We rent out equipment for moving pallets, and need an autonomous pallet truck: a driverless low-lift truck that fetches a loaded pallet, carries it among people and sets it down. A unit moves to another building every few weeks, so it must find its way without floor marks or reflectors. Customers' staff bump it, lean on it and now and then drive it by hand, walking. Our own workshop changes tyres, rollers and battery with hand tools. It works indoors on concrete with joints and short ramps. Carried loads reach up to 1,800 mm above the floor.

The pallets are 1,200 x 1,000 mm, 144 mm high, on three runners (ISO 6780), and are entered along the 1,200 mm side. Their two openings are 100 mm high, open to the floor, and span 90 to 390 mm on each side of the centreline.

| Need | Target |
|---|---|
| Number a year | 150 |
| Payload | 1,500 kg, centred 600 mm from the fork heel |
| Pallet raised clear of the floor | 90 mm or more |
| Width | 1,000 mm at most, as the pallet |
| Length, height | 2,000 and 2,400 mm at most |
| Turning radius | 1,900 mm at most |
| Own mass (tail lift) | 500 kg at most |
| Speed, laden | 1.3 m/s or more |
| Short ramps, laden | 3 %, with start and hold |
| Running time | 4 h, half of it travelling, half of that laden |
| Charging | 48 V, unattended |
| Load on the hand control | 900 N in any position, no lasting bend |
| Gaps between rising parts and body | never under 25 mm (ISO 13854) |
| Safety | ISO 3691-4 |
| Cost to build | 14,000 euros at most |

**Design reasoning**

**What the pallet fixes**

The openings let me use forks 165 mm wide and 680 over both, standing 85 mm high when down. That leaves 15 mm under the pallet's deck, so 90 mm of clearance needs at least 105 mm of lift. I take 120: the forks' tops go from 85 to 205 and the pallet hangs 105 mm above the floor. Forks of 1,150 mm stop just short of the pallet's far end.

The load's centre is 926 mm behind the drive wheel and, with the forks down, the rollers are 1,336 behind it. So 14.7 kN x 926 / 1,336 = 10.2 kN goes to the rollers, 5.1 kN each. With the forks up they stand 44 mm further forward and take 5.3. Drive wheel and casters share the rest.

**One wheel that drives and steers**

Two fixed drive wheels steered by their speed difference would need no steering gear. But the load rollers can't swivel, so the truck must turn about a point on their axis, and fixed wheels 1.3 m ahead of it would be dragged sideways. I therefore use one steered drive wheel on the centreline. At 90 degrees the truck turns about the point midway between the rollers, and the bumper's corner sweeps 1,687 mm.

Rolling takes about 2 % of 1,900 kg, or 373 N. A 3 % ramp brings it to 932 N, which is 107 N m at a 230 mm tyre. A 1.5 kW motor through 24:1 gives 4.8 x 24 x 0.92 = 106 N m continuously and 260 at peak, enough for short ramps. 3,000 rpm gives 1.5 m/s. The spring-applied brake's 16 N m becomes 384 at the wheel; holding on the ramp takes 64.

Turning the standing tyre under some 7 kN takes about 0.5 x 7,000 x 0.075 / 4 = 66 N m. The servo gives 1.27 x 40 x 5 x 0.8 = 203, through a 40:1 gearbox and a 22-tooth pinion on a 110-tooth ring. A four-point slewing bearing carries the unit under a 15 mm deck.

Two casters steady the corners. Rigid ones would lift the drive wheel off in a dip, so each has a spring: 6 mm x 123 N/mm x 52 / 68 = 564 N of preload at the wheel, and 10 mm of give.

**Lifting both ends at once**

The tips must rise with the heel. Swinging a roller arm down takes 5.1 kN x 155 / 35 = 22.6 kN. A cylinder in each fork would need a 44 mm bore at 15 MPa, and the fork is only 44 mm deep inside. So one cylinder in the body lifts the fork frame, and a rocker turns that movement into thrust on two rods along the forks. Rocker and upper links form a parallelogram, which keeps the forks level.

Payload and frame weigh about 16.0 kN. A 40 mm bore gives 18.8 kN at 15 MPa, which leaves 15 % for friction. I prefer it to a screw actuator, because a hand valve lets the load down without power and no lifting screw takes the floor's shocks.

The rods are 40 x 25 mm S355 flats. Such a bar buckles at about 129 kN over the 914 mm between pins; its adjusting stud lowers that, but I expect more than three times the load. The stud has left- and right-hand M16 x 1.5 threads: one flat moves the roller 2.2 mm, so the forks are levelled with the pins in place.

Each fork is a folded 6 mm S235 channel. If the whole load sits at its centre, a fork sees 10.2 kN x 410 mm / 2 = 2.1 kN m. The bare channel would reach about 264 MPa and yield. A 12 mm S355 rail inside each wall brings bending down to 104 MPa. A 20 mm rib on the heel plate's front face stands in line with each wall and rail.

**Where the battery goes**

The stated duty averages about 460 W: 220 for electronics, 230 for travel, a little for lifting. A 48 V, 50 Ah lithium iron phosphate pack holds 2.4 kWh, or 5.2 hours. Lead, discharged to half, needs 100 Ah for the same energy: some 120 kg and a bay about 330 mm deep. That makes the truck 2,100 mm long and pushes its mass to the limit. The lithium pack weighs 29 kg and fits beside the drive unit.

It could also ride on the fork frame. That would move the heel back 128 mm, and the 25 mm² battery leads would flex at every lift. In the body, they stay still.

**Hand control and mast**

A mechanical link to the wheel would swing the tiller whenever the truck steers itself, so the tiller steers by wire. Lowered, 900 N at the grips' top is 420 N m at the swivel, which bends the hollow 35 mm spindle with 103 MPa. A harder place is the 6 mm S355 tang inside the head: 158 N m on a 98 mm wide root gives about 270 MPa. The plate it stands on is of softer S235, and 6 mm of that would bend past its 235 under the same moment. So the plate is 10 mm thick and sees 158,000 x 6 / (98 x 10²) = 97 MPa.

The navigation lidar must look over an 1,800 mm load, so a 76 mm steel tube carries it to 2,158 mm. Two safety lidars stand on the front corners, inside the 970 mm bumper. Three stop buttons, the lidars and the bumper's contact edge act through a safety controller, which takes the torque off both drives and drops contactors and brake.

**Making 150 a year**

The cost aim rules out cast frames and press tools at this number. Chassis, fork frame and linkage are mostly laser-cut plate, folded or rolled where needed and welded. The bearing's seat is faced in the bare deck, which stays bolted to a jig plate during welding. Pivot holes are reamed afterwards, while the frame is open. Clevises have 3 mm a side for welding error, and shims take up the play where a piece must be located.

The hood is vacuum-formed ABS over one male tool. Thumb wings, belly button and hinge covers are printed in PA12. The exception is the tiller head: its two shells are moulded in PA6-GF30, because people pull and lean on these grips. Reducer, motors, hydraulics, casters, rollers and most of the electronics are bought.

**Leads, assembly and repair**

The steered unit's leads rise from the motor and arch freely to a cleat behind it. Leads to the forks hang in an arch behind the rear wall. The tiller's run through its spindle and cross the hinge on its axis. One short hose feeds the cylinder.

Tiller, cylinder, links and power pack go into the welded chassis first, then rocker and fork frame. The chassis is lowered onto the drive unit, whose bearing bolts are reached from above, the rear ones through holes in the body's top. Panel, battery, mast, bumper and hood follow. In the workshop, two screws free the hood and four bolts the battery, which slides out forwards. Five bolts hold the drive wheel, which is changed whole, since its tyre is pressed on. With the forks up, the roller axles lie below the fork walls and come out sideways.

**Check**

- Payload: 16.0 kN against 18.8; friction is to be tested.
- Pallet fit and clearance: met, 15 mm above the forks and 105 mm under the pallet.
- Width, length, height: met with the tiller upright, 970, 1,781 (in mid-lift, 10 more than at either end) and 2,158 mm. Lowered straight ahead, the tiller makes the truck about 2,040 mm long, 40 too many. A shorter one would bring the driver's feet nearer the bumper, so I ask the buyer: may the truck exceed 2,000 mm while it is driven by hand?
- Turning radius: met with the tiller upright, 1,687 mm with the forks down and 1,693 at worst, early in the lift.
- Mass: I reckon with 400 kg, but the pieces add up nearer 430. To be weighed.
- Speed: met, 1.5 m/s.
- Ramp: met, 107 N m of 260 peak.
- Running time: 5.2 h worked out, to be tested. Charging: 48 V, through contacts on the right flank; docking unattended is to be tested.
- Hand control: not yet sure. By the sums spindle, tang and head plate hold, with 270 MPa in the tang against a yield of 355 and 97 in its plate against 235; the moulded grips, which take the load first, have yet to be worked out, and the welded head is still to be proof-loaded.
- Finger gap: not yet sure at the heel cover. It is drawn with 26 mm to the body at both ends of the lift, but welding error can take more than the 1 mm to spare, so cover and apron must end further back, by a tolerance still to be worked out. Inside the cover it is missed: gaps go down to a few millimetres where the linkage passes the rear wall, and 26 mm let a finger in. A guard that slides along the wall with the cover must keep fingers out; how it closes the gap over the whole lift has to be worked out, and whether fingers can still reach the gaps, also from below, is to be tested.
- Finding its way without marks: to be tested.
- ISO 3691-4: not met yet, as the sensors for travel forks first are missing; the rest is to be tested.
- Cost: not costed; parts and labour must be added up against the 14,000 euros before release. Laser-cut weldments, the single hood tool and printed small parts serve it; the head's moulds work against it.

One weak spot I can't accept. Forks first, the truck sees less and is held to 0.3 m/s. That can still crush someone against a wall, so safety-rated sensors must cover the full width of truck and load on that side too. Where they can look past a carried pallet, and how they let the truck enter one without overlooking a person, has to be worked out, and they add to the cost. Another stays open: with the forks down, the roller arms clear the floor by only 7 mm at their pivots. The crest of a 3 % ramp takes 0.03 x 155 x 1,181 / 1,336 = 4 of these, so the controls must keep the forks partly raised except when they enter or leave a pallet. How far, and what floor joints and worn rollers leave when they are down, has to be worked out.

To the buyer: the model that follows doesn't yet have the sliding guard or the sensors for travel forks first. No truck should go out to your customers until both are in and tested, and the tiller's head has been proof-loaded.

design.py (build123d, millimetres) builds the pieces and their assembly, and ends with product, the parts list, where each made piece names the folder of its shop programs. Its other words: bodies: what moves as one, the first standing still; joins: how the copies of a body hold; joints: a tree, each at 0 in the pose drawn; stops: copies that meet at the end of a range; loops: pins that close a linkage; couples: gears, screws, belts and cables; followers: pushed along until they touch; rolls: how it runs on the floor; springs: their two ends; cables: drawn only; order: each copy with the way it comes from, and how far; show: about six seconds of the product at work; along: threaded on before the wire is fixed; carries: the load of its use; yearly: how many are made in a year; spec: the ratings, loads, sizes and flows of such a product; drives: what moves each axis; tools: tool points with their payload; unit: two parts of one bought reducer or screw; tolerances: datums, sizes and fits that matter, by piece. Part 1 of 5:

FILE: design.py
"""Autonomous pallet truck, 1500 kg. x runs across, y from the hood's face to the fork tips, z up."""

import math
from functools import cache

from build123d import *


SIDES = (-1, 1)
UP, DOWN, FRONT, BACK, LEFT, RIGHT = (0, 0, 1), (0, 0, -1), (0, -1, 0), (0, 1, 0), (-1, 0, 0), (1, 0, 0)
CLEAR = {3: 3.4, 4: 4.5, 5: 5.5, 6: 6.6, 8: 9, 10: 11}  # ISO 273 clearance holes
COARSE = {3: 0.5, 4: 0.7, 5: 0.8, 6: 1, 8: 1.25, 10: 1.5, 12: 1.75, 16: 2}  # ISO 261 pitches
PLAY = 0.05  # running and slip fits, off the shaft
PRESS = 0.05  # bushes, over their reamed seats
TIGHT = 0.02  # seats of dowels and outer bearing rings, off the hole
DOWEL = 10  # all stops are hardened dowels
LEAD_IN, REAM_STOCK = 0.5, 0.3  # chamfer at the mouths of reamed holes, and what their drill leaves
PANEL_HOLE = 22.3  # IEC 60947-5-1 button hole
PLUG_D, PLUG_WAY = 10, 12  # M8 plug (IEC 61076-2-104) of the signal leads, and the least bore that it is drawn through

# Body
BODY_HALF, BODY_BACK, BODY_TOP, KNEE, LEAN = 422, 420, 797, 420, 21
SKIRT_T, SKIRT_LOW, SKIRT_TOP, SKIRT_CORNER, SKIRT_R = 5, 48, 223, 66, 40
STEP, STEP_HALF, STEP_R = 30, (203, 242), 12  # the seam between hood and skirt rises in the middle
SKIRT_HOLES, SKIRT_HOLE_D = [(s * x, 59) for s in SIDES for x in (105, 245)], 10  # under the bumper
HOUSING_T, HOUSING_FRONT, HOUSING_R = 4, 247, 32
WALL_T = 6
WALL_Y = BODY_BACK - WALL_T
SEAM = 2
HOOD_BACK, HOOD_LOW, HOOD_TOP, HOOD_WALL, HOOD_R = HOUSING_FRONT - SEAM, SKIRT_TOP + SEAM, 801, 3.5, 36
HOOD_SIDE, HOOD_FRONT, HOOD_CROWN = (414, 74, KNEE), (340, 0, KNEE), (258, 132, 797)  # corners of the facets
HOOD_SHOULDER, HOOD_WAIST = (224, 0, 686), (284, 0, 505)
RECESS_TIP, RECESS_RIM, RECESS_LEAN, RECESS_R, CREASE_R = (138, 0, 572), (182, 0, 690), 13, 45, 12
NOTCH_R, HOOD_SCREW_X, HOOD_HOLE, HOOK_X, PAD_T, HOOD_SPACER = 68, 120, 10, 150, 3, 8.5
STOP_AT, SPEAKER_AT, INDICATOR_AT = (301, 678), (288, 512), (303, 586)  # y, z on the leaning flank
SPEAKER_PITCH = 60
RATING_AT, RATING_SIZE, RATING_PITCH = (302, 281), (100, 86), (90, 76)
CHARGER_AT, CHARGER_PITCH, CHARGER_POLES, POLE_D, POLE_L = (350, 266), 104, (-18, 18), 18, 20
ISOLATOR_AT, ISOLATOR_HALF, ISOLATOR_PITCH = (285, 475), 26, 72  # on the right flank

# Chassis
DECK_LOW, DECK_T = 305, 15
DECK_TOP = DECK_LOW + DECK_T
CASTER_X, CASTER_Y, CASTER_TOP, CASTER_D, CASTER_TRAIL, CASTER_PITCH, CASTER_SEAT_T = 322, 125, 160, 100, 32, (80, 60), 10
CASTER_PIVOT, CASTER_SWING, CASTER_GAP, CASTER_T, CASTER_PIN = (-36, 64), (0, 8.5), 19, 6, 12  # on its arm the wheel rises 10
CASTER_STOP_R, CASTER_STOP_ANGLE, CASTER_STOP_D = 26, 105, 8
SPRING_D, SPRING_BORE, SPRING_FREE, SPRING_RATE, SPRING_Y, SPRING_Z = 25, 12.5, 64, 123, (-72, -14), 116  # the caster's die spring, ISO 10243
SEAT_T, SEAT_FRONT, SEAT_HALF, SEAT_WING_X, SEAT_WING_Y = 15, 146, 140, 248, (HOUSING_FRONT + 5, 340)
SEAT_TOP = BODY_TOP - HOUSING_T
SEAT_LOW = SEAT_TOP - SEAT_T
DECK_FRONT, DECK_HALF, DECK_CORNER = 16, 404, 69  # the shelves beside the deck reach out to DECK_HALF
RISER_X = 330  # the thick leads rise here, between battery and flank
DECK_WAYS = [(-335, 365), (-15, 40), (98, 40), (-370, 290), *((RISER_X, CHARGER_AT[0] + y) for y in CHARGER_POLES)]  # grommets: two in the deck, two in each shelf
STRAP_Z, STRAP_T, STRAP_W, STRAP_R, STRAP_TRAIL = 62, 4, 30, 32, 95
CLEAT_AT, CLEAT_T, CLEAT_H = (290, 562), 10, 20  # y, z of the cleat for the steered unit's leads
CLEAT_LEADS = {"U": (-13, 8), "V": (0, 8), "W": (13, 8), "encoder": (-25, 5), "safe speed": (25, 5), "brake": (-35, 4)}  # x, diameter

# Bumper and corner lidars
BUMPER_HALF, BUMPER_FRONT, BUMPER_R, BUMPER_LOW, BUMPER_TOP, BUMPER_DEPTH = 485, -90, 60, 82, 114, 24
BUMPER_NOSE_R, SPLICE_W, SPLICE_T = 14, 50, 0.6
CARRIER_TOP, CARRIER_T, RAIL_T, TAB_T, TAB_REACH = 109, 6, 4, 10, 17
CARRIER_LOW = CARRIER_TOP - CARRIER_T
LIDAR_X, LIDAR_Y, GUARD_T, GUARD_HALF, GUARD_BACK, GUARD_H, LIDAR_CABLE_Z = 420, -9, 3, 33, 36, 100, 26
GUARD_BOLTS, GUARD_SPACER = [(s * 45, 20, GUARD_T) for s in SIDES], 15
LIDAR_SCREWS = [(s * 20, GUARD_BACK, 36) for s in SIDES]

# Forks for a 1200 x 1000 pallet on three runners (ISO 6780): 1150 long, 680 over both
FORK_X, FORK_W, FORK_L, FORK_TOP, FORK_LOW, FORK_T, FORK_R = 257.5, 165, 1150, 85, 35, 6, 8
HEEL_Y, HEEL_T, HEEL_TOP, HEEL_KNEE, HEEL_FRONT, HORN_TOP = 530, 12, 794, 400, 440, 640
LOAD_CENTRE = 600  # from the heel
HEEL_LAND = 13  # beside each fork, for its fillet and the rocker pin's circlip
HEEL_IN, HEEL_HALF, HEEL_R = HEEL_Y - HEEL_T, FORK_X + FORK_W / 2 + HEEL_LAND, 40
HEEL_SHOULDER = [(HEEL_HALF, HEEL_KNEE + 10), (110, HEEL_TOP)]
HEEL_COVER_T, FINGER_GAP = 2, 26  # the gap to the body never closes under the 25 mm of ISO 13854
NOSE_Y, NOSE_BLEND = HEEL_Y + FORK_L - FORK_W / 2, 5
LUG_LOW, LUG_RUN = 10, (1210, 1305, 1490)  # the side wall drops round the arm's pivot
WINDOW_Y, WINDOW_HALF, EAR_SLOT = 1510, 56, (16, 70)
FORK_RAIL_T, CONDUIT_X, CONDUIT_D, TIP_LEAD_X = 12, 43, 15, 68
RAIL_END_R = 8  # the tip sensor's cable leaves the rail over this corner
KEEPER_Y, KEEPER_L, KEEPER_H, KEEPER_T, KEEPER_SLIT = (1358, 1578), 20, 16, 2, 3.5
RAIL_PLUG, RAIL_PLUG_D = (1360, 56), 18  # y, z of the plug weld between side wall and rail
TIP_SENSOR_Z, TIP_SENSOR_L, TIP_RECESS, TIP_WINDOW, TIP_BRACKET_Y = 57, 36, 12, 20, 58  # the lens lies this far behind the nose
CONDUIT_Z = FORK_TOP - FORK_T - CONDUIT_D / 2
SHELF_LOW, RIB_T, RIB_WAY = 165, 20, (485, 215)
RIB_X = (FORK_W - FORK_T - FORK_RAIL_T) / 2  # from a fork's middle: a rib stands in line with each wall
RIB_BAY = RIB_X - RIB_T / 2
CAMERA_Z, CAMERA_DEPTH, SONAR_AT, JUNCTION_AT = 58, 25, (230, 370), (-112, 260)
PALLET_SENSOR_AT = (-82, 114)  # the deck of a 144 mm pallet spans 100 to 144 on the floor, and 85 to 129 on the forks
SHELF_WAY_Y = HEEL_FRONT + 18
SHELF_WAYS = [(x, SHELF_WAY_Y) for x in (CONDUIT_X - FORK_X, -122, PALLET_SENSOR_AT[0], FORK_X - CONDUIT_X)]  # grommets for the tip sensors, camera and pallet sensor
CAMERA_SCREWS = [(s * 45, CAMERA_Z) for s in SIDES]

# Lift linkage, as (y, z) with the forks down
LIFT = 120
HEEL_APRON_LOW = BODY_TOP - LIFT - 20
EYE_T, LUG_T, EYE_GAP, LUG_R = 25, 12, 3, 24  # the gaps take the weldments' tolerance, ISO 13920 B
CLEVIS = EYE_T / 2 + EYE_GAP + LUG_T / 2  # from an eye's middle to that of each lug beside it
CLEVIS_HALF = CLEVIS + LUG_T / 2
PIN_D, PIN_BUSH_D, CLIP_T, CLIP_GAP = 22, 25, 1.2, 1.5
SHIM_T, CLIP_SHIM_T = EYE_GAP - 0.3, CLIP_GAP - 0.2  # packs chosen at assembly hold rocker, links and pins sideways
ROCKER_FIXED, ROCKER_MOVING, ROCKER_SHAFT, CRANK_PIN = (315, 162), (485, 102), (379, 133), (464, 64)
LINK_X, LINK_RISE = 75, 360
LINK_FIXED, LINK_MOVING = ((y, z + LINK_RISE) for y, z in (ROCKER_FIXED, ROCKER_MOVING))
SHAFT_D, SHAFT_WALL, SHAFT_HALF, ROCKER_HUB_HALF = 45, 7, FORK_X - CLEVIS + 2, RIB_BAY - EYE_GAP
ROCKER_PIN_D, ROCKER_BUSH_D, ROCKER_BUSH_L, ROCKER_CLIP_T = 30, 34, 30, 1.5  # each pin carries 26 kN in double shear: 23 MPa on its two ribs
RAM_FOOT, RAM_HEAD = (372, 348), (372, 598)
ARM_PIVOT, EAR_PIN, ROLLER_AXLE = (1385, 29), (1378, 64), (1540, 40)
ROLLER_D, ROLLER_W = 80, 80
ARM_T, ARM_HUB_D, ARM_SEAT_D, AXLE_D, AXLE_BUSH_D, EAR_D, EAR_BUSH_D = 12, 30, 28, 20, 23, 16, 18
ARM_X = ROLLER_W / 2 + EYE_GAP + ARM_T / 2
ARM_HUB_HALF = FORK_W / 2 - FORK_T - FORK_RAIL_T - 1
ROD_W, ROD_H = 40, 25  # each rod carries 24 kN at the rated load, under a third of its buckling load
ROD_THREAD, ROD_PITCH, ROD_STUD_L, ROD_TAP, ROD_NUT_H, ROD_GAP = 16, 1.5, 108, 44, 8, 46
STUD_FLATS, STUD_HEX_L, STUD_RELIEF, STUD_RELIEF_D = 19, 12, 5, 13.7
ROD_EYE_L, ROD_HEAD, ROD_HEAD_HALF = 75, 26, ARM_X - ARM_T / 2 - 1
ROD_START = CRANK_PIN[0] + ROD_EYE_L + ROD_GAP
PACK_AT, PACK_PITCH = (-190, 345, 482), 82
LIFT_SENSORS = [(-305, BODY_BACK, SHELF_LOW + HEEL_T / 2 + rise) for rise in (0, LIFT)]
LIFT_SENSOR_FACE = HEEL_FRONT - 2.5
WALL_WAYS, FORK_CLIP_Z, CLIP_SCREW_X = [(-118, 590), (-150, 590)], 540, -11  # x, z of the fork cables' grommets, and their clips on the heel plate
WALL_WAY_D, SKIRT_WAY_D, HEAD_WAY_D = 20, PLUG_WAY + 4, 20  # holes for grommets

# Drive and steering unit, about the steering axis
STEER_Y, WHEEL_D, WHEEL_W, HUB_D, HUB_PILOT, WHEEL_PCD, HUB_WEB = 204, 230, 75, 180, 50, 84, (-9, 5)
AXLE_Z, TYRE_PRESS, TYRE_STOP = WHEEL_D / 2, 0.1, 3
LAY_X, HELICAL_RATIO, BEVEL_RATIO = 72, 3.2, 7.5
MODULE, RING_TEETH, PINION_TEETH, BACKLASH, GEAR_LOW, GEAR_W = 2.5, 110, 22, 0.15, 260, 20
PINION_X = -MODULE * (RING_TEETH + PINION_TEETH) / 2
GEAR_TOP = GEAR_LOW + GEAR_W
GEAR_BORE, SLEW_BORE, SLEW_PILOT, SLEW_D, SLEW_INNER_TOP = 140, 146, 194, 240, 301
SLEW_SEAT, SLEW_SEAT_D, DRIVER_WAY = DECK_LOW + 1, 288, 18  # the seat is faced in the bare deck
MOTOR_LOW, MOTOR_TOP, BRAKE_H, ENCODER_H, MOTOR_SHAFT = GEAR_LOW + 3, 470, 45, 28, 16
STEER_STOP, STEER_STOP_R = 95, 127
STEER_DOG_L = 36
HOME_D, HOME_L, HOME_R, HOME_GAP = 5, 36, 129, 1  # the home switch looks down on the dog, clear of the slewing ring, and is assured to 2.0
HOME_FACE = GEAR_LOW + STEER_DOG_L + HOME_GAP
PAN_X, PAN_HALF, PAN_LOW, PAN_T, PAN_LIP, PAN_HOLE, PAN_CHORD = (-201, 150), 150, 247, 2, 22, 272, -96  # the guard round the gears
PAN_SCREWS = [(x, s * 100) for x in (PAN_X[0] - 14, PAN_X[1] + 14) for s in SIDES]
SERVO_PILOT, SERVO_PITCH, SERVO_SHAFT, PINION_TOP, KEY_W = 60, 64, 20, 302, 6

# Electrics
BATTERY_X, BATTERY_Y, BATTERY_H = (115, 315), (115, 405), 285
BATTERY_BOLTS = [(150, 103), (280, 103), (327, 150), (327, 230)]
PANEL_X, PANEL_Y, PANEL_TOP, PANEL_T, PANEL_ARCH = (-290, 112), 88, 652, 4, 45  # the foot is parted round the slewing bolts
PANEL_BOLTS = [(x, PANEL_Y - 24) for x in (-268, -105, 92)]  # each in an open lane between the cases
PANEL_WAYS, PANEL_WAY = [(x, 516) for x in (-215, -90, 35)], (100, 38, 12)  # x, z of the cable slots, and their width, height and radius
BOARD_AT, BOARD_SIZE, BOARD_T, BOARD_LIFT = (-185, 592), (120, 90), 1.6, 6
BOARD_HOLES = [(x, s * 40) for x in (-55, 10, 55) for s in SIDES]
BOARD_PLUGS = [(x, y) for y in (36, -36) for x in (-40, -20, 0, 23, 42)]  # J1 to J10
EAR_T = 4  # mounting ears of the bought cases
PLUG = 8  # how far their plugs stand out
# Each case: middle of its base, the way it faces, width, height, depth, and the sockets along each of two edges:
# P for a single-pole 120 A plug, m for one of several poles, s for a round M8 signal plug
CASES = {
    "Traction drive": ((-185, PANEL_Y, 425), FRONT, 132, 110, 56, "PPPPPP", "ssss"),
    "Steering drive": ((-60, PANEL_Y, 425), FRONT, 60, 110, 40, "msm", "ss"),
    "Main contactor": ((40, PANEL_Y, 420), FRONT, 80, 64, 56, "PPPP", "m"),
    "Fuse block": ((10, PANEL_Y, 600), FRONT, 100, 50, 40, "mPPss", "PmsPP"),
    "Navigation controller": ((-188, PANEL_Y + PANEL_T, 596), BACK, 160, 90, 44, "ss", "ss"),
    "Safety controller": ((190, WALL_Y, 715), FRONT, 128, 60, 60, "ssssssss", "ssssssms"),
    "Ethernet switch": ((-200, WALL_Y, 730), FRONT, 108, 34, 30, "sss", "sss"),
    "Converter": ((-320, 185, DECK_TOP), UP, 90, 100, 40, "sm", "m"),
    "Sensor hub": ((JUNCTION_AT[0], HEEL_IN, JUNCTION_AT[1]), FRONT, 80, 44, 28, "sssss", "ssss"),
    "Wi-Fi client": ((-80, 302, 1650), FRONT, 80, 60, 24, "ss", "s"),
}
PANEL_CASES = ("Traction drive", "Steering drive", "Main contactor", "Fuse block")

# Tiller
TILLER_TURN, TILLER_SWIVEL, TILLER_FOLD = -14, 90, 80
FOOT_D, FOOT_LOW, FOOT_TOP, FOOT_RECESS, FOOT_RECESS_R = 120, 797, 816, 806, 20
SWIVEL_STOP_R, SWIVEL_STOP_L, SWIVEL_GROOVE_W, SWIVEL_GROOVE_H = 50, 24, DOWEL + 0.6, 7  # a dowel in the seat, and a groove under the foot
SPINDLE_D, SPINDLE_COLLAR, SPINDLE_HEAD, SPINDLE_BORE, SPINDLE_TAIL, SPINDLE_LOW, SPINDLE_FILLET = 35, 42, 36, 15, 25, 672, 1
SPINDLE_GROOVE, SPINDLE_CLIP_T = 33, 1.5  # DIN 471
CUP_D, CUP_FLANGE, CUP_FLANGE_T, CUP_LOW, CUP_TOP, CUP_PCD = 80, 116, 12, 712, 792, 98
SENSOR_PCD, SENSOR_H, SENSOR_RELIEF = 71, 28, 5
HINGE_Z, BARREL_R, CHEEK_X, CHEEK_T, CAP_H = 863, 40, 41, 10, 16
HINGE_D, HINGE_BUSH_D, HINGE_BUSH_LIP, HINGE_HEAD_D, HINGE_HEAD_T, HINGE_PCD, HINGE_FLOAT = 20, 23, 1.5, 42, 4, 33, 0.1
HINGE_HALF, HINGE_DROP = CHEEK_X + CHEEK_T / 2, FOOT_TOP - HINGE_Z
# Angles about the hinge run from the back over the top
DRUM_R, DRUM_T, DRUM_HALF, GUARD_END, APRON_ARC, COVER_END = 34.5, 2, 22, 90, (210, 295), 203
FOLD_STOP_R, FOLD_STOP_ANGLE, FOLD_STOP_L, SENSOR_WINDOW = 28, 75, 100, 14
UPRIGHT_GAP = 1  # set through the cheek's window once the hinge is shimmed; the sensor is assured to 2.0
TILLER_LEAN, TILLER_W, TILLER_DEPTH, TILLER_WALL, TILLER_START, TILLER_L, TILLER_LUG_T = 9.5, 70, 50, 2, 42, 290, 10
LUG_TANG_W, LUG_TANG_L = 38, 28  # each lug's end in the arm
COVER_SCREW_X, COVER_SCREW_Z, COVER_T, COVER_LAND_Z = 20, 57, 4, 31
STRUT_X, STRUT_FOOT, STRUT_HEAD = 11, (-18, -13), (10, 170)  # gas spring: y, z from the hinge on the foot and on the arm
STRUT_PIN, STRUT_GRIP, STRUT_EYE, STRUT_HORN_T, STRUT_SHOULDER, STRUT_WAY = 8, 16, 5, 5, 10, 16
STRUT_LUG_T, STRUT_NECK, STRUT_LUG_L, STRUT_SLOT = 8, 26, 60, (34, 8.4)
STRUT_LUG_X = STRUT_X - (STRUT_SHOULDER + STRUT_LUG_T) / 2
HEAD_LEAN, HEAD_PLATE_T, HEAD_BACK, HEAD_FACE, HEAD_TOP, NECK_HALF, SHOULDER_HALF = 17, 6, 28, -76, 256, 45, 94
HEAD_BASE_T = 10  # the head plate's thickness; HEAD_PLATE_T is the tang's, and the height of the plate's top
HEAD_SEAM, HEAD_WALL, DRAFT = -18, 3, 1.5  # the two shells meet at this y
HEAD_BLEND = HEAD_WALL / 2  # where centre, shoulders and grips meet
SHUT_OFF, SHUT_OFF_LAND = 7, 5  # lean of the faces on which the moulds shut, and how far outside the rim they start
NAPE = (HEAD_BACK, 140), (0, HEAD_TOP + 14)  # y, z of the slope on the head's back
GRIP_D, GRIP_LOW, GRIP_TOP, GRIP_HALF = 29, 32, 182, 200
THROTTLE_Z, THROTTLE_SQUARE, THROTTLE_HALF, THROTTLE_TURN, WING_HUB_D = 211, 8, 66, 20, 14.4
THROTTLE_SOCKET = 8.2  # takes drawn square bar, EN 10278 h11; its play lies within the throttle's dead band
BELLY_TRAVEL, BELLY_PIN, BELLY_PIN_L, BELLY_PIN_X, BELLY_BARREL_D, BELLY_PLATE_T = 3.5, 6, 40, 25, 12, 3
BELLY_SWITCH_Y, BELLY_SWITCH_D, BELLY_PLUNGER_D, BELLY_PLUNGER_H, BELLY_STROKE = -44, 16, 8, 8, (-0.5, 4)
KEY_Z, BLUE_Z, BROW_SEAM_Z = 72, 106, 178
HEAD_KEYS = [(-17, 102), (17, 102), (0, 66)]  # lift, lower and horn on the head's back
FACE_SCREWS = [(s * x, z) for s in SIDES for x, z in ((43, 48), (30, 166))]
BACK_SCREWS = [(s * x, z) for s in SIDES for x, z in ((40, 75), (30, 130))]
GRIP_SCREWS = [(s * GRIP_HALF, 100) for s in SIDES]
THROTTLE_SCREWS = [(s * 8, THROTTLE_Z - 26) for s in SIDES]
TANG_WAY_Z, TANG_WAY = 105, (90, 24)  # centre, length and width of the leads' slot, which starts above the lower face screws

# Mast
MAST_Y, MAST_D, MAST_WALL, FLANGE_T = 362, 76, 3, 10
FLANGE_HALF, FLANGE_Y = 74, (299, 418)
MAST_LOW, MAST_TOP = BODY_TOP + FLANGE_T, 2040
MAST_WAY, GUSSET_T, CAP_T, TOP_LIDAR_PCD, CAP_SCREW_DROP = 60, 6, 8, 94, 15
MAST_BOLTS = [(s * 56, MAST_Y + k * 40) for s in SIDES for k in SIDES]
BOX_HALF, BOX_FRONT, BOX_BACK, BOX_LOW, BOX_TOP, BOX_T, BOX_R, BOX_PLATE_T = 178, 230, 302, 1548, 1770, 2, 6, 4
BOX_MID = (BOX_FRONT + BOX_BACK) / 2
BOX_SCREWS = [(s * 166, z) for s in SIDES for z in (BOX_LOW + 12, BOX_TOP - 12)]
DISPLAY_AT, BEZEL, GLASS, DISPLAY_BODY, DISPLAY_PITCH = (-14, 1661), (276, 180), (236, 145), (252, 158), (264, 168)
BUTTON_X, BUTTON_Z = 154, (1715, 1661, 1607)
ANTENNA_X, PORT_X, SLEEVE_Z, SLEEVE_D = 160, -145, 1715, 25
COLLAR_LOW, COLLAR_TOP, COLLAR_D, COLLAR_RING, LAMP_STUD_Z, LAMP_DIP = 1835, 1926, 90, 112, 1912, 36


def polar(r, angle):
    return r * math.cos(math.radians(angle)), r * math.sin(math.radians(angle))


def circle_of(d, count, start=0):
    return [polar(d / 2, start + 360 * k / count) for k in range(count)]


def corners(pitch, at=(0, 0)):
    return [(at[0] + a * pitch[0] / 2, at[1] + b * pitch[1] / 2) for a in SIDES for b in SIDES]


def half_at(z):
    """The body's half width above the knee."""
    return BODY_HALF - (z - KNEE) * math.tan(math.radians(LEAN))


def toward(at, way):
    """A place whose z points along way."""
    return Plane(at, x_dir=BACK if abs(way[0]) > 0.99 else None if way[0] else RIGHT, z_dir=way).location


def on_flank(side, y, z):
    c, s = polar(1, LEAN)
    return Plane((side * half_at(z), y, z), x_dir=(0, side, 0), z_dir=(side * c, 0, s)).location


def case_place(name):
    return toward(*CASES[name][:2])


def case_ears(name):
    """Screw places of a bought case, on the ears at its sides: two on a low one, else four."""
    w, h = CASES[name][2:4]
    return [(s * (w / 2 + 7), y, EAR_T) for y in ((0,) if h < 90 else (12 - h / 2, h / 2 - 12)) for s in SIDES]


def case_sockets(name):
    """Places of a case's sockets, from left to right along its upper edge, then along its lower."""
    w, h, depth, *rows = CASES[name][2:]
    return [toward((w * ((k + 0.5) / len(row) - 0.5), s * h / 2, depth - 12), (0, s, 0)) for s, row in zip((1, -1), rows) for k in range(len(row))]


STEERING = Pos(0, STEER_Y, 0)
WHEEL = toward((0, STEER_Y, AXLE_Z), RIGHT)
SWIVEL = STEERING * Rot(0, 0, TILLER_TURN)
BARREL = SWIVEL * Pos(0, 0, HINGE_Z)
TILLER = BARREL * Rot(TILLER_LEAN, 0, 0)
HEAD = TILLER * Pos(0, 0, TILLER_L) * Rot(HEAD_LEAN, 0, 0)
GUARDS = [Pos(s * LIDAR_X, LIDAR_Y, CARRIER_TOP) * Rot(0, 0, s * 45) for s in SIDES]
TABS = [Pos(x, 0, CARRIER_LOW) for x in (-260, 0, 260)] + [Pos(s * BODY_HALF, y, CARRIER_LOW) * Rot(0, 0, s * 90) for s in SIDES for y in (150, 370)]
LAMPS = [Pos(0, MAST_Y, LAMP_STUD_Z) * Rot(0, 0, a) for a in (-90, 0, 90)]
RATING = Plane((-BODY_HALF, *RATING_AT), x_dir=FRONT, z_dir=LEFT).location
CHARGER = toward((BODY_HALF, *CHARGER_AT), RIGHT)
ISOLATOR = on_flank(1, *ISOLATOR_AT)
ISOLATOR_SCREWS = [(0, s * ISOLATOR_PITCH / 2) for s in SIDES]
BOARD = toward((BOARD_AT[0], PANEL_Y - BOARD_LIFT, BOARD_AT[1]), FRONT)
MAST = Pos(0, MAST_Y, 0)
PORT = toward((PORT_X, BOX_MID + 4, BOX_LOW), DOWN)
SLEW_BOLTS = circle_of(220, 12, 15)
DRIVER_WAYS = [(x, STEER_Y + y) for x, y in SLEW_BOLTS if STEER_Y + y > SEAT_FRONT]  # bolts and driver come down through the body's top
TOP_PLUGS = [(x, y) for x, y in DRIVER_WAYS if HOUSING_FRONT < y < FLANGE_Y[0]]  # hood and mast cover the other holes
RING_BOLTS = [polar(82, a) for a in range(60, 301, 48)]
MOTOR_BOLTS = [polar(61, a) for a in (60, 130, 230, 300)]
BRAKE_BOLTS, ENCODER_SCREWS = circle_of(88, 3, 30), circle_of(48, 2)
SERVO_BOLTS = corners((SERVO_PITCH, SERVO_PITCH), (PINION_X, 0))
STEER_STOPS = [polar(STEER_STOP_R, s * (STEER_STOP + 2 * math.degrees(math.asin(DOWEL / 2 / STEER_STOP_R)))) for s in SIDES]
HOME_SENSOR = polar(HOME_R, 90)
FOLD_STOP = polar(FOLD_STOP_R, FOLD_STOP_ANGLE)
UPRIGHT_SENSOR = polar(FOLD_STOP_R, FOLD_STOP_ANGLE - TILLER_FOLD)
HINGE_SCREWS = circle_of(HINGE_PCD, 4, 45)
STRUT_PORT = toward((TILLER_W / 2, *STRUT_HEAD), RIGHT)
HEAD_ROOF = Pos(0, HEAD_SEAM, HEAD_TOP) * Rot(DRAFT, 0, 0) * Pos(0, -HEAD_SEAM, 0)  # the drafted top of the front shell
BELLY_SEAT = HEAD_ROOF * Pos(0, BELLY_SWITCH_Y, BELLY_PLATE_T)  # the top of the belly button's guide
BELLY_PINS = [(s * BELLY_PIN_X, 0) for s in SIDES]
FORK_CLIPS = [toward((x, HEEL_IN, FORK_CLIP_Z), FRONT) for x, _ in WALL_WAYS]
HEEL_SCREWS = [toward((s * HEEL_HALF, HEEL_Y - HEEL_T / 2, z), (s, 0, 0)) for s in SIDES for z in (130, 350)]


# ---------------------------------------------------------------- sketches and features

def face_of(edges):
    face = Face(Wire(edges))
    return face if face.normal_at().Z > 0 else -face


def outline(*points):
    """A polygon; a third number rounds that corner."""
    runs = []
    for before, here, after in zip(points[-1:] + points[:-1], points, points[1:] + points[:1]):
        p = Vector(*here[:2])
        if len(here) < 3 or not here[2]:
            runs.append([p])
            continue
        a, b = ((Vector(*q[:2]) - p).normalized() for q in (before, after))
        half = math.acos(a.dot(b)) / 2
        reach = here[2] / math.tan(half)
        runs.append([p + a * reach, p + (a + b).normalized() * (here[2] / math.sin(half) - here[2]), p + b * reach])
    arcs = [Edge.make_three_point_arc(*run) for run in runs if len(run) == 3]
    return face_of(arcs + [Edge.make_line(a[-1], b[0]) for a, b in zip(runs, runs[1:] + runs[:1]) if (a[-1] - b[0]).length > 1e-6])


def both_halves(*points):
    """An outline that is symmetric about its upright axis, from the right half."""
    return outline(*points, *((-p[0], *p[1:]) for p in points[::-1]))


def belt(*wheels):
    """The outline of a belt led anticlockwise round circles (x, y, r); (x, y) is a sharp corner."""
    wheels = [(Vector(*w[:2]), w[2] if len(w) > 2 else 0) for w in wheels]
    ways = [math.degrees(math.atan2((q - p).Y, (q - p).X) - math.acos((r - s) / (q - p).length)) for (p, r), (q, s) in zip(wheels, wheels[1:] + wheels[:1])]
    edges = []
    for k, (p, r) in enumerate(wheels):
        (q, s), enter, leave = wheels[(k + 1) % len(wheels)], ways[k - 1], ways[k]
        if r:
            edges.append(Edge.make_three_point_arc(*(p + Vector(polar(r, a)) for a in (enter, enter + (leave - enter) % 360 / 2, leave))))
        edges.append(Edge.make_line(p + Vector(polar(r, leave)), q + Vector(polar(s, leave))))
    return face_of(edges)


def strip(points, t, r):
    """The section of bent sheet: one face runs through points, the metal lies to its left, r is the inside radius."""
    ways = [(Vector(*b) - Vector(*a)).normalized() for a, b in zip(points, points[1:])]
    near, far = [], []
    for p, a, b in zip(points, ways[:1] + ways, ways + ways[-1:]):
        turn = a.cross(b).Z
        q = Vector(*p) + Vector(-(a + b).Y, (a + b).X) * (t / (1 + a.dot(b)))
        radii = (0, 0) if abs(turn) < 1e-9 else (r + t, r) if turn > 0 else (r, r + t)
        near.append((*p, radii[0]))
        far.append((q.X, q.Y, radii[1]))
    return outline(*near, *far[::-1])


def spur(teeth):
    """Involute teeth of 20 degrees, one on +x."""
    pitch, rack = MODULE * teeth / 2, math.radians(20)
    base, root, tip = pitch * math.cos(rack), pitch - 1.25 * MODULE, pitch + MODULE
    involute = lambda a: math.tan(a) - a
    half = lambda r: math.degrees((math.pi * MODULE / 2 - BACKLASH) / 2 / pitch + involute(rack) - involute(math.acos(min(base / r, 1))))
    start, step, edges = max(base, root), 360 / teeth, []
    radii = [start + (tip - start) * f for f in (0, 0.1, 0.3, 0.6, 1)]
    for mid in (k * step for k in range(teeth)):
        for s in SIDES:
            edges.append(Edge.make_spline([Vector(polar(r, mid + s * half(r))) for r in radii]))
            if start > root:
                edges.append(Edge.make_line(polar(root, mid + s * half(start)), polar(start, mid + s * half(start))))
        edges.append(Edge.make_three_point_arc(*(polar(tip, mid + f * half(tip)) for f in (-1, 0, 1))))
        edges.append(Edge.make_three_point_arc(*(polar(root, mid + a) for a in (half(start), step / 2, step - half(start)))))
    return face_of(edges)


def across(y):
    """The sketch plane (x, z) at y; it faces the front."""
    return Plane.XZ.offset(-y)


def lengthwise(t):
    """The sketch plane (y, z) of a plate t thick that is centred on x = 0."""
    return Plane.YZ.offset(-t / 2)


def pierce(points, d):
    """Round holes in the sketch at hand."""
    with Locations(*points):
        Circle(d / 2, mode=Mode.SUBTRACT)


def window(u, v, r=3):
    """A rounded opening in the sketch at hand, between two pairs of limits."""
    with Locations((sum(u) / 2, sum(v) / 2)):
        RectangleRounded(abs(u[1] - u[0]), abs(v[1] - v[0]), r, mode=Mode.SUBTRACT)


def drill(places, d, depth):
    """Holes in the part at hand, each sunk along its place's -z."""
    with Locations(*places):
        Cylinder(d / 2, depth, align=(Align.CENTER, Align.CENTER, Align.MAX), mode=Mode.SUBTRACT)


def boss(at, way, d, length, mode=Mode.ADD):
    add(Solid.make_cylinder(d / 2, length, Plane(at, z_dir=way)), mode=mode)


def block(x, y, z, r=0, axis=Axis.Z, mode=Mode.ADD):
    """A box between three pairs of limits, with the edges along axis rounded."""
    box = Solid.make_box(*(abs(b - a) for a, b in (x, y, z)), Plane((min(x), min(y), min(z))))
    add(box.fillet(r, box.edges().filter_by(axis)) if r else box, mode=mode)


def lead_in(part, *sizes):
    """Chamfers the mouths of the holes of these sizes in the part at hand."""
    chamfer([e for e in part.edges().filter_by(GeomType.CIRCLE) if e.is_closed and any(abs(2 * e.radius - d) < 1e-3 for d in sizes)], LEAD_IN)


def turned(*points, at=Location(), mode=Mode.ADD):
    """A profile (r, z) revolved about z; a third number chamfers that corner."""
    profile = []
    for before, here, after in zip(points[-1:] + points[:-1], points, points[1:] + points[:1]):
        p = Vector(*here[:2])
        profile += [tuple(p + (Vector(*q[:2]) - p).normalized() * here[2])[:2] for q in (before, after)] if len(here) > 2 else [here]
    add(at * Solid.revolve(Plane.XZ * outline(*profile), 360, Axis.Z), mode=mode)


def ring(bore, d, low, top, edge=0, at=Location(), mode=Mode.ADD):
    rim = (edge,) if edge else ()
    turned((bore / 2, low), (d / 2, low, *rim), (d / 2, top, *rim), (bore / 2, top), at=at, mode=mode)


def flat(points, z, way=UP):
    """Places on a level face."""
    return [toward((x, y, z), way) for x, y in points]


def upright(points, y, way=FRONT):
    """Places (x, z) on a face across the truck."""
    return [toward((x, y, z), way) for x, z in points]


def within(frame, places):
    return [frame * (p if isinstance(p, Location) else Pos(*p)) for p in places]


def case_holes(*names):
    return [case_place(n) * Pos(x, y, 0) for n in names for x, y, _ in case_ears(n)]


# ---------------------------------------------------------------- hood

def mirrored(p):
    return (-p[0], p[1], p[2])


def facet(a, b, c, inside=(0, 200, 450)):
    normal = (Vector(b) - Vector(a)).cross(Vector(c) - Vector(a)).normalized()
    return Plane(a, z_dir=normal if normal.dot(Vector(a) - Vector(inside)) > 0 else -normal)


def faceted(planes):
    """What lies one edge radius behind these facets and their mirror images."""
    with BuildPart() as core:
        block((-500, 500), (-50, 350), (100, 900))
        for p in planes:
            split(bisect_by=p.offset(-HOOD_R), keep=Keep.BOTTOM)
            if abs(p.z_dir.X) > 1e-6:
                split(bisect_by=Plane(mirrored(tuple(p.origin)), z_dir=mirrored(tuple(p.z_dir))).offset(-HOOD_R), keep=Keep.BOTTOM)
    return core.part


@cache
def hood_body(wall):
    """The hood's form, less a wall: a leaning trunk, an upright nose, and the recess in its brow."""
    knee, top = (BODY_HALF, HOOD_BACK, KNEE), (half_at(HOOD_TOP), HOOD_BACK, HOOD_TOP)
    below = lambda p: (p[0], p[1], 0)
    brow = facet(HOOD_CROWN, mirrored(HOOD_CROWN), HOOD_SHOULDER)
    shared = [Plane.XZ, facet(knee, top, HOOD_CROWN), facet(top, mirrored(top), HOOD_CROWN), brow]
    trunk = faceted([*shared, facet(HOOD_SIDE, knee, below(knee)), facet(HOOD_SIDE, HOOD_FRONT, below(HOOD_SIDE)), facet(HOOD_SIDE, HOOD_FRONT, HOOD_CROWN)])
    nose = faceted([*shared, facet(HOOD_SHOULDER, HOOD_WAIST, HOOD_CROWN), Plane.YZ.offset(HOOD_FRONT[0] - 10)])
    rounded = offset(trunk + nose, HOOD_R - wall, kind=Kind.ARC)
    c, s = polar(1, RECESS_LEAN)
    with BuildPart() as floor:
        block((-300, 300), (-100, 300), (450, 850))
        split(bisect_by=brow.offset(1 - wall), keep=Keep.BOTTOM)
        split(bisect_by=Plane(RECESS_TIP, z_dir=(0, -c, s)).offset(-wall), keep=Keep.BOTTOM)
        fillet(floor.edges().filter_by(Axis.X).sort_by_distance((0, 30, 700))[0], RECESS_R - wall)
    flank = facet(RECESS_TIP, RECESS_RIM, (RECESS_RIM[0] - 24, 27, RECESS_RIM[2]), inside=(0, 0, 650))
    cheek = split(offset(faceted([Plane.XZ, brow]), HOOD_R - wall, kind=Kind.ARC), flank.offset(wall), keep=Keep.TOP)
    cheek = cheek.fillet(CREASE_R - wall, min(cheek.faces(), key=lambda f: f.normal_at().dot(flank.z_dir)).edges())
    with BuildPart() as recess:
        block((-195, 195), (-20, 100), (530, 790))
        add([floor.part, cheek, mirror(cheek, Plane.YZ)], mode=Mode.SUBTRACT)
    return rounded - recess.part


@cache
def make_hood():
    outer, inner = hood_body(0), hood_body(HOOD_WALL)
    with BuildPart() as hood:
        add(outer)
        add(inner, mode=Mode.SUBTRACT)
        split(bisect_by=across(HOOD_BACK), keep=Keep.TOP)
        split(bisect_by=Plane.XY.offset(HOOD_LOW), keep=Keep.TOP)
        with BuildSketch(across(10)):
            add(both_halves((STEP_HALF[1], HOOD_LOW), (STEP_HALF[0], HOOD_LOW + STEP, STEP_R)))
        extrude(amount=20, mode=Mode.SUBTRACT)
        with BuildSketch(Plane.XY.offset(HOOD_TOP - 25)):  # round the tiller's foot
            with Locations((0, STEER_Y + 50)):
                SlotCenterToCenter(100, 2 * NOTCH_R, rotation=90)
        extrude(amount=30, mode=Mode.SUBTRACT)
        drill(flat([(s * HOOD_SCREW_X, STEER_Y) for s in SIDES], HOOD_TOP), HOOD_HOLE, 10)
    return hood.part


@cache
def make_hood_hook():
    """Bonded inside the hood; it stands on the skirt's edge and drops behind it."""
    rest = SKIRT_TOP + STEP
    with BuildPart() as hook:
        with BuildSketch(lengthwise(60)):
            add(outline((HOOD_WALL, rest), (SKIRT_T + 0.5, rest), (SKIRT_T + 0.5, rest - 8), (8, rest - 13), (11, rest - 13, 1), (11, rest + 42, 4), (HOOD_WALL, rest + 42)))
        extrude(amount=60)
    return hook.part


# ---------------------------------------------------------------- chassis

SKIRT_PLAN = [(-BODY_HALF, BODY_BACK), (-BODY_HALF, SKIRT_CORNER), (SKIRT_CORNER - BODY_HALF, 0), (BODY_HALF - SKIRT_CORNER, 0), (BODY_HALF, SKIRT_CORNER), (BODY_HALF, BODY_BACK)]
EDGE_CABLE = (60, 92.5)  # x, z of the safety edge's lead
CORNER_GAP = (LIDAR_X - LIDAR_Y - BODY_HALF + SKIRT_CORNER) / math.sqrt(2)  # from a lidar's middle to the skirt
SKIRT_WAYS = [g * toward((0, CORNER_GAP, LIDAR_CABLE_Z), FRONT) for g in GUARDS] + upright([EDGE_CABLE], 0)


@cache
def make_skirt():
    with BuildPart() as skirt:
        with BuildSketch(Plane.XY.offset(SKIRT_LOW)):
            add(strip(SKIRT_PLAN, SKIRT_T, SKIRT_R))
        extrude(amount=SKIRT_TOP + STEP - SKIRT_LOW)
        with BuildSketch(across(BODY_BACK)):
            add(both_halves((BODY_HALF, SKIRT_LOW), (BODY_HALF, SKIRT_TOP), (STEP_HALF[1] - 1, SKIRT_TOP), (STEP_HALF[0] - 1, SKIRT_TOP + STEP, STEP_R - SEAM)))
        extrude(amount=BODY_BACK, mode=Mode.INTERSECT)
        drill(SKIRT_WAYS, SKIRT_WAY_D, SKIRT_T)
        drill(upright(SKIRT_HOLES, 0), SKIRT_HOLE_D, SKIRT_T)
    return skirt.part


@cache
def make_housing():
    top = half_at(BODY_TOP)
    with BuildPart() as housing:
        with BuildSketch(across(BODY_BACK)):
            add(strip([(BODY_HALF, SKIRT_TOP), (BODY_HALF, KNEE), (top, BODY_TOP), (-top, BODY_TOP), (-BODY_HALF, KNEE), (-BODY_HALF, SKIRT_TOP)], HOUSING_T, HOUSING_R))
        extrude(amount=BODY_BACK - HOUSING_FRONT)
        drill(flat([(0, STEER_Y)], BODY_TOP), 2 * NOTCH_R, HOUSING_T)
        drill(flat([(0, MAST_Y)], BODY_TOP), MAST_WAY, HOUSING_T)
        drill(flat(MAST_BOLTS, BODY_TOP), CLEAR[8], HOUSING_T)
        drill(flat(DRIVER_WAYS, BODY_TOP), DRIVER_WAY, HOUSING_T)
        drill([on_flank(s, *STOP_AT) for s in SIDES], PANEL_HOLE, HOUSING_T)
        drill([on_flank(-1, *INDICATOR_AT)], 8, HOUSING_T)
        speaker = on_flank(-1, *SPEAKER_AT)
        drill([speaker], 12, HOUSING_T)
        drill(within(speaker, [(s * SPEAKER_PITCH / 2, 0) for s in SIDES]), CLEAR[4], HOUSING_T)
        drill(within(RATING, corners(RATING_PITCH)), 3.1, HOUSING_T)
        drill(within(CHARGER, [(x, 0) for x in CHARGER_POLES]), POLE_D + 0.5, HOUSING_T)
        with BuildSketch(ISOLATOR):
            RectangleRounded(2 * ISOLATOR_HALF + 1, 2 * ISOLATOR_HALF + 1, 4)
        extrude(amount=-HOUSING_T, mode=Mode.SUBTRACT)
        drill(within(ISOLATOR, ISOLATOR_SCREWS), 4, HOUSING_T)
        drill(within(CHARGER, [(s * CHARGER_PITCH / 2, 0) for s in SIDES]), 4, HOUSING_T)
    return housing.part


@cache
def make_rear_wall():
    """Closes the body toward the forks; the linkage works through its slots."""
    low, side = BODY_HALF - SKIRT_T, BODY_HALF - HOUSING_T
    shift = HOUSING_T / math.cos(math.radians(LEAN))
    knee = KNEE - HOUSING_T * math.tan(math.radians(LEAN / 2))
    with BuildPart() as wall:
        with BuildSketch(across(BODY_BACK)):
            add(both_halves((low, SKIRT_LOW), (low, SKIRT_TOP), (side, SKIRT_TOP), (side, knee, HOUSING_R), (half_at(SEAT_TOP) - shift, SEAT_TOP, HOUSING_R)))
            window((-CLEVIS_HALF - 4, CLEVIS_HALF + 4), (RAM_HEAD[1] - 90, RAM_HEAD[1] + LIFT + 30 + FINGER_GAP), 6)
            for s in SIDES:
                window((s * FORK_X - CLEVIS_HALF - 4, s * FORK_X + CLEVIS_HALF + 4), (0, ROCKER_FIXED[1] + 75), 6)  # open below, where the rocker goes in
                window((s * LINK_X - EYE_T / 2 - EYE_GAP - 1, s * LINK_X + EYE_T / 2 + EYE_GAP + 1), (LINK_FIXED[1] - 90, LINK_FIXED[1] + 70), 6)
            pierce([(PACK_AT[0] + s * PACK_PITCH / 2, PACK_AT[2]) for s in SIDES], CLEAR[10])
            pierce(WALL_WAYS, WALL_WAY_D)
            pierce([(x, z) for x, _, z in LIFT_SENSORS], 12)
            pierce([(0, STRAP_Z)], 6)
        extrude(amount=WALL_T)
        drill(case_holes("Safety controller", "Ethernet switch"), 4, WALL_T)
    return wall.part


@cache
def make_deck():
    """The drive seat, between the middles of the two webs."""
    with BuildPart() as deck:
        with BuildSketch(Plane.XY.offset(DECK_LOW)):
            add(both_halves((FORK_X, DECK_FRONT), (FORK_X, WALL_Y)))
            pierce(DECK_WAYS, WALL_WAY_D)
            pierce(BATTERY_BOLTS, 8)
            pierce(PANEL_BOLTS, 6)
            with Locations((0, STEER_Y)):
                pierce([(0, 0)], SLEW_PILOT)
                pierce(SLEW_BOLTS, CLEAR[10])
                pierce([(PINION_X, 0)], SERVO_PILOT)
                pierce(SERVO_BOLTS, 6)
                pierce(STEER_STOPS, DOWEL - TIGHT)
                pierce(PAN_SCREWS, 5)
                pierce([HOME_SENSOR], HOME_D)
        extrude(amount=DECK_T)
        ring(0, SLEW_SEAT_D, DECK_LOW, SLEW_SEAT, at=STEERING, mode=Mode.SUBTRACT)
    return deck.part


def side_shelf(s):
    """Extends the deck outside a web, for the converter on the left and the battery on the right."""
    with BuildPart() as shelf:
        with BuildSketch(Plane.XY.offset(DECK_LOW)):
            add(outline((s * FORK_X, DECK_FRONT), (s * (DECK_HALF - DECK_CORNER), DECK_FRONT, 20), (s * DECK_HALF, DECK_FRONT + DECK_CORNER, 20), (s * DECK_HALF, WALL_Y), (s * FORK_X, WALL_Y)))
            pierce(DECK_WAYS, WALL_WAY_D)
            pierce(BATTERY_BOLTS, 8)
            pierce(PANEL_BOLTS, 6)
        extrude(amount=DECK_T)
        drill(case_holes("Converter"), 4, DECK_T)
    return shelf.part


@cache
def make_left_shelf():
    return side_shelf(-1)


@cache
def make_right_shelf():
    return side_shelf(1)


@cache
def make_web():
    """Carries the deck on the caster seat, and the rocker's fixed pivot."""
    foot = CASTER_TOP + CASTER_SEAT_T
    with BuildPart() as web:
        with BuildSketch(lengthwise(EYE_T)):
            add(belt((30, DECK_LOW), (30, foot), (230, foot), (*ROCKER_FIXED, 28), (WALL_Y, 245), (WALL_Y, DECK_LOW)))
            pierce([ROCKER_FIXED], PIN_BUSH_D)
            pierce([(110, 238), (220, 238)], 70)
        extrude(amount=EYE_T)
        lead_in(web, PIN_BUSH_D)
    return web.part


@cache
def make_caster_seat():
    side, inner = BODY_HALF - SKIRT_T, FORK_X - EYE_T / 2 - 10
    with BuildPart() as seat:
        with BuildSketch(Plane.XY.offset(-CASTER_SEAT_T / 2)):
            add(outline((inner, SKIRT_T), (330, SKIRT_T), (330, 25, 8), (395, 90, 8), (side, 90), (side, 205), (inner, 205, 10)))
            pierce(corners(CASTER_PITCH, (CASTER_X, CASTER_Y)), 8)
        extrude(amount=CASTER_SEAT_T)
    return seat.part

@cache
def make_link_rib():
    """Two of these hold the fixed end of each upper link, and the inner pair the cable cleat."""
    seat, top = CLEAT_AT[0] + CLEAT_T, CLEAT_AT[1] + CLEAT_H / 2
    with BuildPart() as rib:
        with BuildSketch(lengthwise(LUG_T)):
            add(belt((350, DECK_TOP), (WALL_Y, DECK_TOP), (WALL_Y, top), (*LINK_FIXED, LUG_R), (350, 450)))
            add(outline((seat, LINK_FIXED[1]), (WALL_Y, top), (seat, top, 2)))
            pierce([LINK_FIXED], PIN_D)
            pierce([(RAM_FOOT[0] + 3, RAM_FOOT[1] + 2)], 32)  # lets the cylinder's pin in
        extrude(amount=LUG_T)
        lead_in(rib, PIN_D)
        drill(upright([(0, CLEAT_AT[1])], seat), 5, 14)
    return rib.part


CLEAT_SCREWS = [(s * (LINK_X - CLEVIS), 0) for s in SIDES]


@cache
def make_cable_cleat():
    """Two of these squeeze the jackets of the steered unit's leads."""
    with BuildPart() as cleat:
        with BuildSketch():
            RectangleRounded(122, CLEAT_H, 3)
            pierce(CLEAT_SCREWS, CLEAR[5])
        extrude(amount=CLEAT_T)
        for x, d in CLEAT_LEADS.values():
            boss((x, -CLEAT_H / 2, 0), BACK, d - 0.4, CLEAT_H, Mode.SUBTRACT)
    return cleat.part


@cache
def make_cylinder_lug():
    with BuildPart() as lug:
        with BuildSketch(lengthwise(LUG_T)):
            add(belt((RAM_FOOT[0] - 26, DECK_TOP), (RAM_FOOT[0] + 26, DECK_TOP), (*RAM_FOOT, LUG_R)))
            pierce([RAM_FOOT], PIN_D)
        extrude(amount=LUG_T)
        lead_in(lug, PIN_D)
    return lug.part


def arc_slot(r, start, end, width):
    """A stop slot in the sketch at hand, about its origin."""
    SlotArc(Edge.make_three_point_arc(*(polar(r, a) for a in (start, (start + end) / 2, end))), width, mode=Mode.SUBTRACT)


@cache
def make_tiller_seat():
    """Its wings span the housing's top from bend to bend and lead the moments of tiller and mast into the flanks; behind them is room for the plugs."""
    front, back = SEAT_WING_Y
    with BuildPart() as seat:
        with BuildSketch(Plane.XY.offset(SEAT_LOW)):
            add(both_halves((SEAT_HALF, SEAT_FRONT, 15), (SEAT_HALF, front, 30), (SEAT_WING_X, front, 10), (SEAT_WING_X, back, 10), (SEAT_HALF, back, 20), (SEAT_HALF, WALL_Y)))
            pierce([(0, MAST_Y)], MAST_WAY)
            pierce(MAST_BOLTS, 8)
            pierce(DRIVER_WAYS, DRIVER_WAY + 4)
            pierce([(s * HOOD_SCREW_X, STEER_Y) for s in SIDES], 6)
            with Locations((0, STEER_Y)):
                pierce([(0, 0)], CUP_D + 0.4)
                pierce(circle_of(CUP_PCD, 4, 45), 8)
                pierce([(0, SWIVEL_STOP_R)], DOWEL - TIGHT)
        extrude(amount=SEAT_T)
    return seat.part


@cache
def make_rating_plate():
    with BuildPart() as plate:
        with BuildSketch():
            RectangleRounded(*RATING_SIZE, 4)
            pierce(corners(RATING_PITCH), 3.1)
        extrude(amount=1)
    return plate.part


@cache
def make_earth_strap():
    """Conductive rubber, screwed to a bare spot of the wall; 60 mm of it trail on the floor."""
    with BuildPart() as strap:
        with BuildSketch(lengthwise(STRAP_W)):
            add(strip([(BODY_BACK, STRAP_Z + 12), (BODY_BACK, 0), (BODY_BACK + STRAP_TRAIL, 0)], STRAP_T, STRAP_R))
        extrude(amount=STRAP_W)
        drill(upright([(0, STRAP_Z)], BODY_BACK), CLEAR[6], STRAP_T)
    return strap.part


@cache
def make_panel():
    """The electrical panel, with two feet and two stiffening flanges."""
    (left, right), r = PANEL_X, PANEL_T
    with BuildPart() as panel:
        with BuildSketch(Plane.XY.offset(DECK_TOP + 24)):
            add(strip([(left, PANEL_Y + 24), (left, PANEL_Y), (right, PANEL_Y), (right, PANEL_Y + 24)], PANEL_T, r))
        extrude(amount=PANEL_TOP - DECK_TOP - 24)
        for start, end in ((left + 12, -PANEL_ARCH), (PANEL_ARCH, right - 12)):
            with BuildSketch(Plane.YZ.offset(start)):
                add(strip([(PANEL_Y - 36, DECK_TOP), (PANEL_Y + PANEL_T, DECK_TOP), (PANEL_Y + PANEL_T, DECK_TOP + 30)], PANEL_T, r))
            extrude(amount=end - start)
        drill(flat(PANEL_BOLTS, DECK_TOP + PANEL_T), CLEAR[6], PANEL_T)
        drill(case_holes(*PANEL_CASES, "Navigation controller"), 4, PANEL_T)
        drill(within(BOARD, flat(BOARD_HOLES, -BOARD_LIFT)), 4.2, PANEL_T)
        with BuildSketch(*upright(PANEL_WAYS, PANEL_Y)):
            RectangleRounded(*PANEL_WAY)
        extrude(amount=-PANEL_T, mode=Mode.SUBTRACT)
    return panel.part


@cache
def make_io_board():
    """Two stop relays, and drivers for contactors, valve, brake and lamps."""
    with BuildPart() as board:
        with BuildSketch():
            Rectangle(*BOARD_SIZE)
            pierce(BOARD_HOLES, 3.2)
        extrude(amount=BOARD_T)
    return board.part


# ---------------------------------------------------------------- bumper

CARRIER_HALF, CARRIER_FRONT, CARRIER_R = BUMPER_HALF - BUMPER_DEPTH, BUMPER_FRONT + BUMPER_DEPTH, BUMPER_R - BUMPER_DEPTH


@cache
def make_bumper_tab():
    with BuildPart() as tab:
        with BuildSketch():
            add(both_halves((22, -30, 6), (22, 0)))
            pierce([(0, -TAB_REACH)], 7.5)
        extrude(amount=-TAB_T)
    return tab.part


@cache
def make_bumper_carrier():
    inner = BODY_HALF + 1
    with BuildPart() as carrier:
        with BuildSketch(Plane.XY.offset(CARRIER_LOW)):
            add(both_halves((CARRIER_HALF, CARRIER_FRONT, CARRIER_R), (CARRIER_HALF, BODY_BACK), (inner, BODY_BACK, 4), (inner, SKIRT_CORNER - 0.4, 46), (inner - SKIRT_CORNER - 0.6, -1, 46)))
        extrude(amount=CARRIER_T)
        drill([t * Pos(0, -TAB_REACH, CARRIER_T) for t in TABS], 6, CARRIER_T)
        drill([g * Pos(x, y, 0) for g in GUARDS for x, y, _ in GUARD_BOLTS], 6, CARRIER_T)
    return carrier.part


@cache
def make_bumper_rail():
    with BuildPart() as rail:
        with BuildSketch(Plane.XY.offset(BUMPER_LOW)):
            add(strip([(-CARRIER_HALF, BODY_BACK), (-CARRIER_HALF, CARRIER_FRONT), (CARRIER_HALF, CARRIER_FRONT), (CARRIER_HALF, BODY_BACK)], RAIL_T, CARRIER_R - RAIL_T))
        extrude(amount=CARRIER_LOW - BUMPER_LOW)
        drill(upright([EDGE_CABLE], CARRIER_FRONT), PLUG_WAY, RAIL_T)
    return rail.part


@cache
def make_lidar_guard():
    with BuildPart() as guard:
        with BuildSketch(lengthwise(2 * GUARD_HALF)):
            add(strip([(-24, 0), (GUARD_BACK, 0), (GUARD_BACK, GUARD_H), (-30, GUARD_H), (-30, GUARD_H - 15)], GUARD_T, GUARD_T))  # a lip that the brake can fold
        extrude(amount=2 * GUARD_HALF)
        with BuildSketch():
            add(both_halves((54, 11, 4), (54, 29, 4)))
        extrude(amount=GUARD_T)
        drill(within(Location(), GUARD_BOLTS), CLEAR[6], GUARD_T)
        drill([toward(p, BACK) for p in LIDAR_SCREWS], CLEAR[4], GUARD_T)
        drill([toward((0, GUARD_BACK, LIDAR_CABLE_Z), BACK)], 14, GUARD_T)
    return guard.part


# ---------------------------------------------------------------- fork frame

def fork_side(top, end_r=0):
    """The side of a fork up to a height, with the lug for the roller arm."""
    return outline((HEEL_Y, top), (HEEL_Y, FORK_LOW), (LUG_RUN[0], FORK_LOW, 60), (LUG_RUN[1], LUG_LOW, 60), (LUG_RUN[2], LUG_LOW, 60), (NOSE_Y, FORK_LOW), (NOSE_Y, top, end_r))


@cache
def make_fork():
    half = FORK_W / 2
    with BuildPart() as fork:
        with BuildSketch(across(NOSE_Y)):
            add(strip([(half, 0), (half, FORK_TOP), (-half, FORK_TOP), (-half, 0)], FORK_T, FORK_R))
        extrude(amount=NOSE_Y - HEEL_Y)
        with BuildSketch(lengthwise(FORK_W)):
            add(fork_side(FORK_TOP))
            pierce([ARM_PIVOT], AXLE_D)
            pierce([RAIL_PLUG], RAIL_PLUG_D)
        extrude(amount=FORK_W, mode=Mode.INTERSECT)
        with BuildSketch(Plane.XY.offset(FORK_TOP)):
            with Locations((0, WINDOW_Y + 100)):
                RectangleRounded(2 * WINDOW_HALF, 200, 15)
            with Locations(*[(s * ARM_X, ARM_PIVOT[0]) for s in SIDES]):
                SlotOverall(EAR_SLOT[1], EAR_SLOT[0], rotation=90)
        extrude(amount=-FORK_T, mode=Mode.SUBTRACT)
    return fork.part


@cache
def make_fork_rail():
    """Doubles each side wall from inside."""
    with BuildPart() as rail:
        with BuildSketch(lengthwise(FORK_RAIL_T)):
            add(fork_side(FORK_TOP - FORK_T - FORK_R, RAIL_END_R))
            pierce([ARM_PIVOT], AXLE_D)
        extrude(amount=FORK_RAIL_T)
        drill(flat([(0, ARM_PIVOT[0])], LUG_LOW, DOWN), 6, ARM_PIVOT[1] - LUG_LOW)
    return rail.part


@cache
def make_nose_band():
    with BuildPart() as band:
        with BuildSketch(Plane.XY.offset(FORK_LOW)):
            Circle(FORK_W / 2)
            Circle(FORK_W / 2 - FORK_T, mode=Mode.SUBTRACT)
            Rectangle(FORK_W, FORK_W, align=(Align.CENTER, Align.MIN), mode=Mode.INTERSECT)
        extrude(amount=FORK_TOP - FORK_LOW)
        fillet(band.edges().group_by(Axis.Z)[-1].sort_by(SortBy.LENGTH)[-1], NOSE_BLEND)
        drill([toward((0, FORK_W / 2, TIP_SENSOR_Z), BACK)], TIP_WINDOW, 2 * FORK_T)
    return band.part


@cache
def make_tip_bracket():
    """Hangs under the nose cap and holds the tip sensor clear of the band, which takes the knocks."""
    with BuildPart() as bracket:
        with BuildSketch(across(TIP_BRACKET_Y)):
            add(both_halves((20, TIP_SENSOR_Z - 19, 8), (20, FORK_TOP - FORK_T)))
            pierce([(0, TIP_SENSOR_Z)], 18)
        extrude(amount=-FORK_T)
    return bracket.part


@cache
def make_nose_cap():
    with BuildPart() as cap:
        with BuildSketch(Plane.XY.offset(FORK_TOP)):
            Circle(FORK_W / 2 - FORK_T - 0.1)
            Circle(WINDOW_HALF, mode=Mode.SUBTRACT)
            Rectangle(FORK_W, FORK_W, align=(Align.CENTER, Align.MIN), mode=Mode.INTERSECT)
        extrude(amount=-FORK_T)
    return cap.part


CONDUIT_L = EAR_PIN[0] - 80 - HEEL_Y


@cache
def make_conduit():
    """Keeps the tip sensor's cable off the push rod."""
    with BuildPart() as conduit:
        ring(PLUG_WAY, CONDUIT_D, 0, CONDUIT_L)
    return conduit.part


@cache
def make_lead_keeper():
    """Keeps the tip sensor's cable on top of the rail, away from arm and ear pin; the cable is pressed in through the slit above it."""
    with BuildPart() as keeper:
        with BuildSketch(lengthwise(KEEPER_T)):
            with Locations((0, FORK_TOP - FORK_T - KEEPER_SLIT - KEEPER_H / 2)):
                RectangleRounded(KEEPER_L, KEEPER_H, 3)
        extrude(amount=KEEPER_T)
    return keeper.part
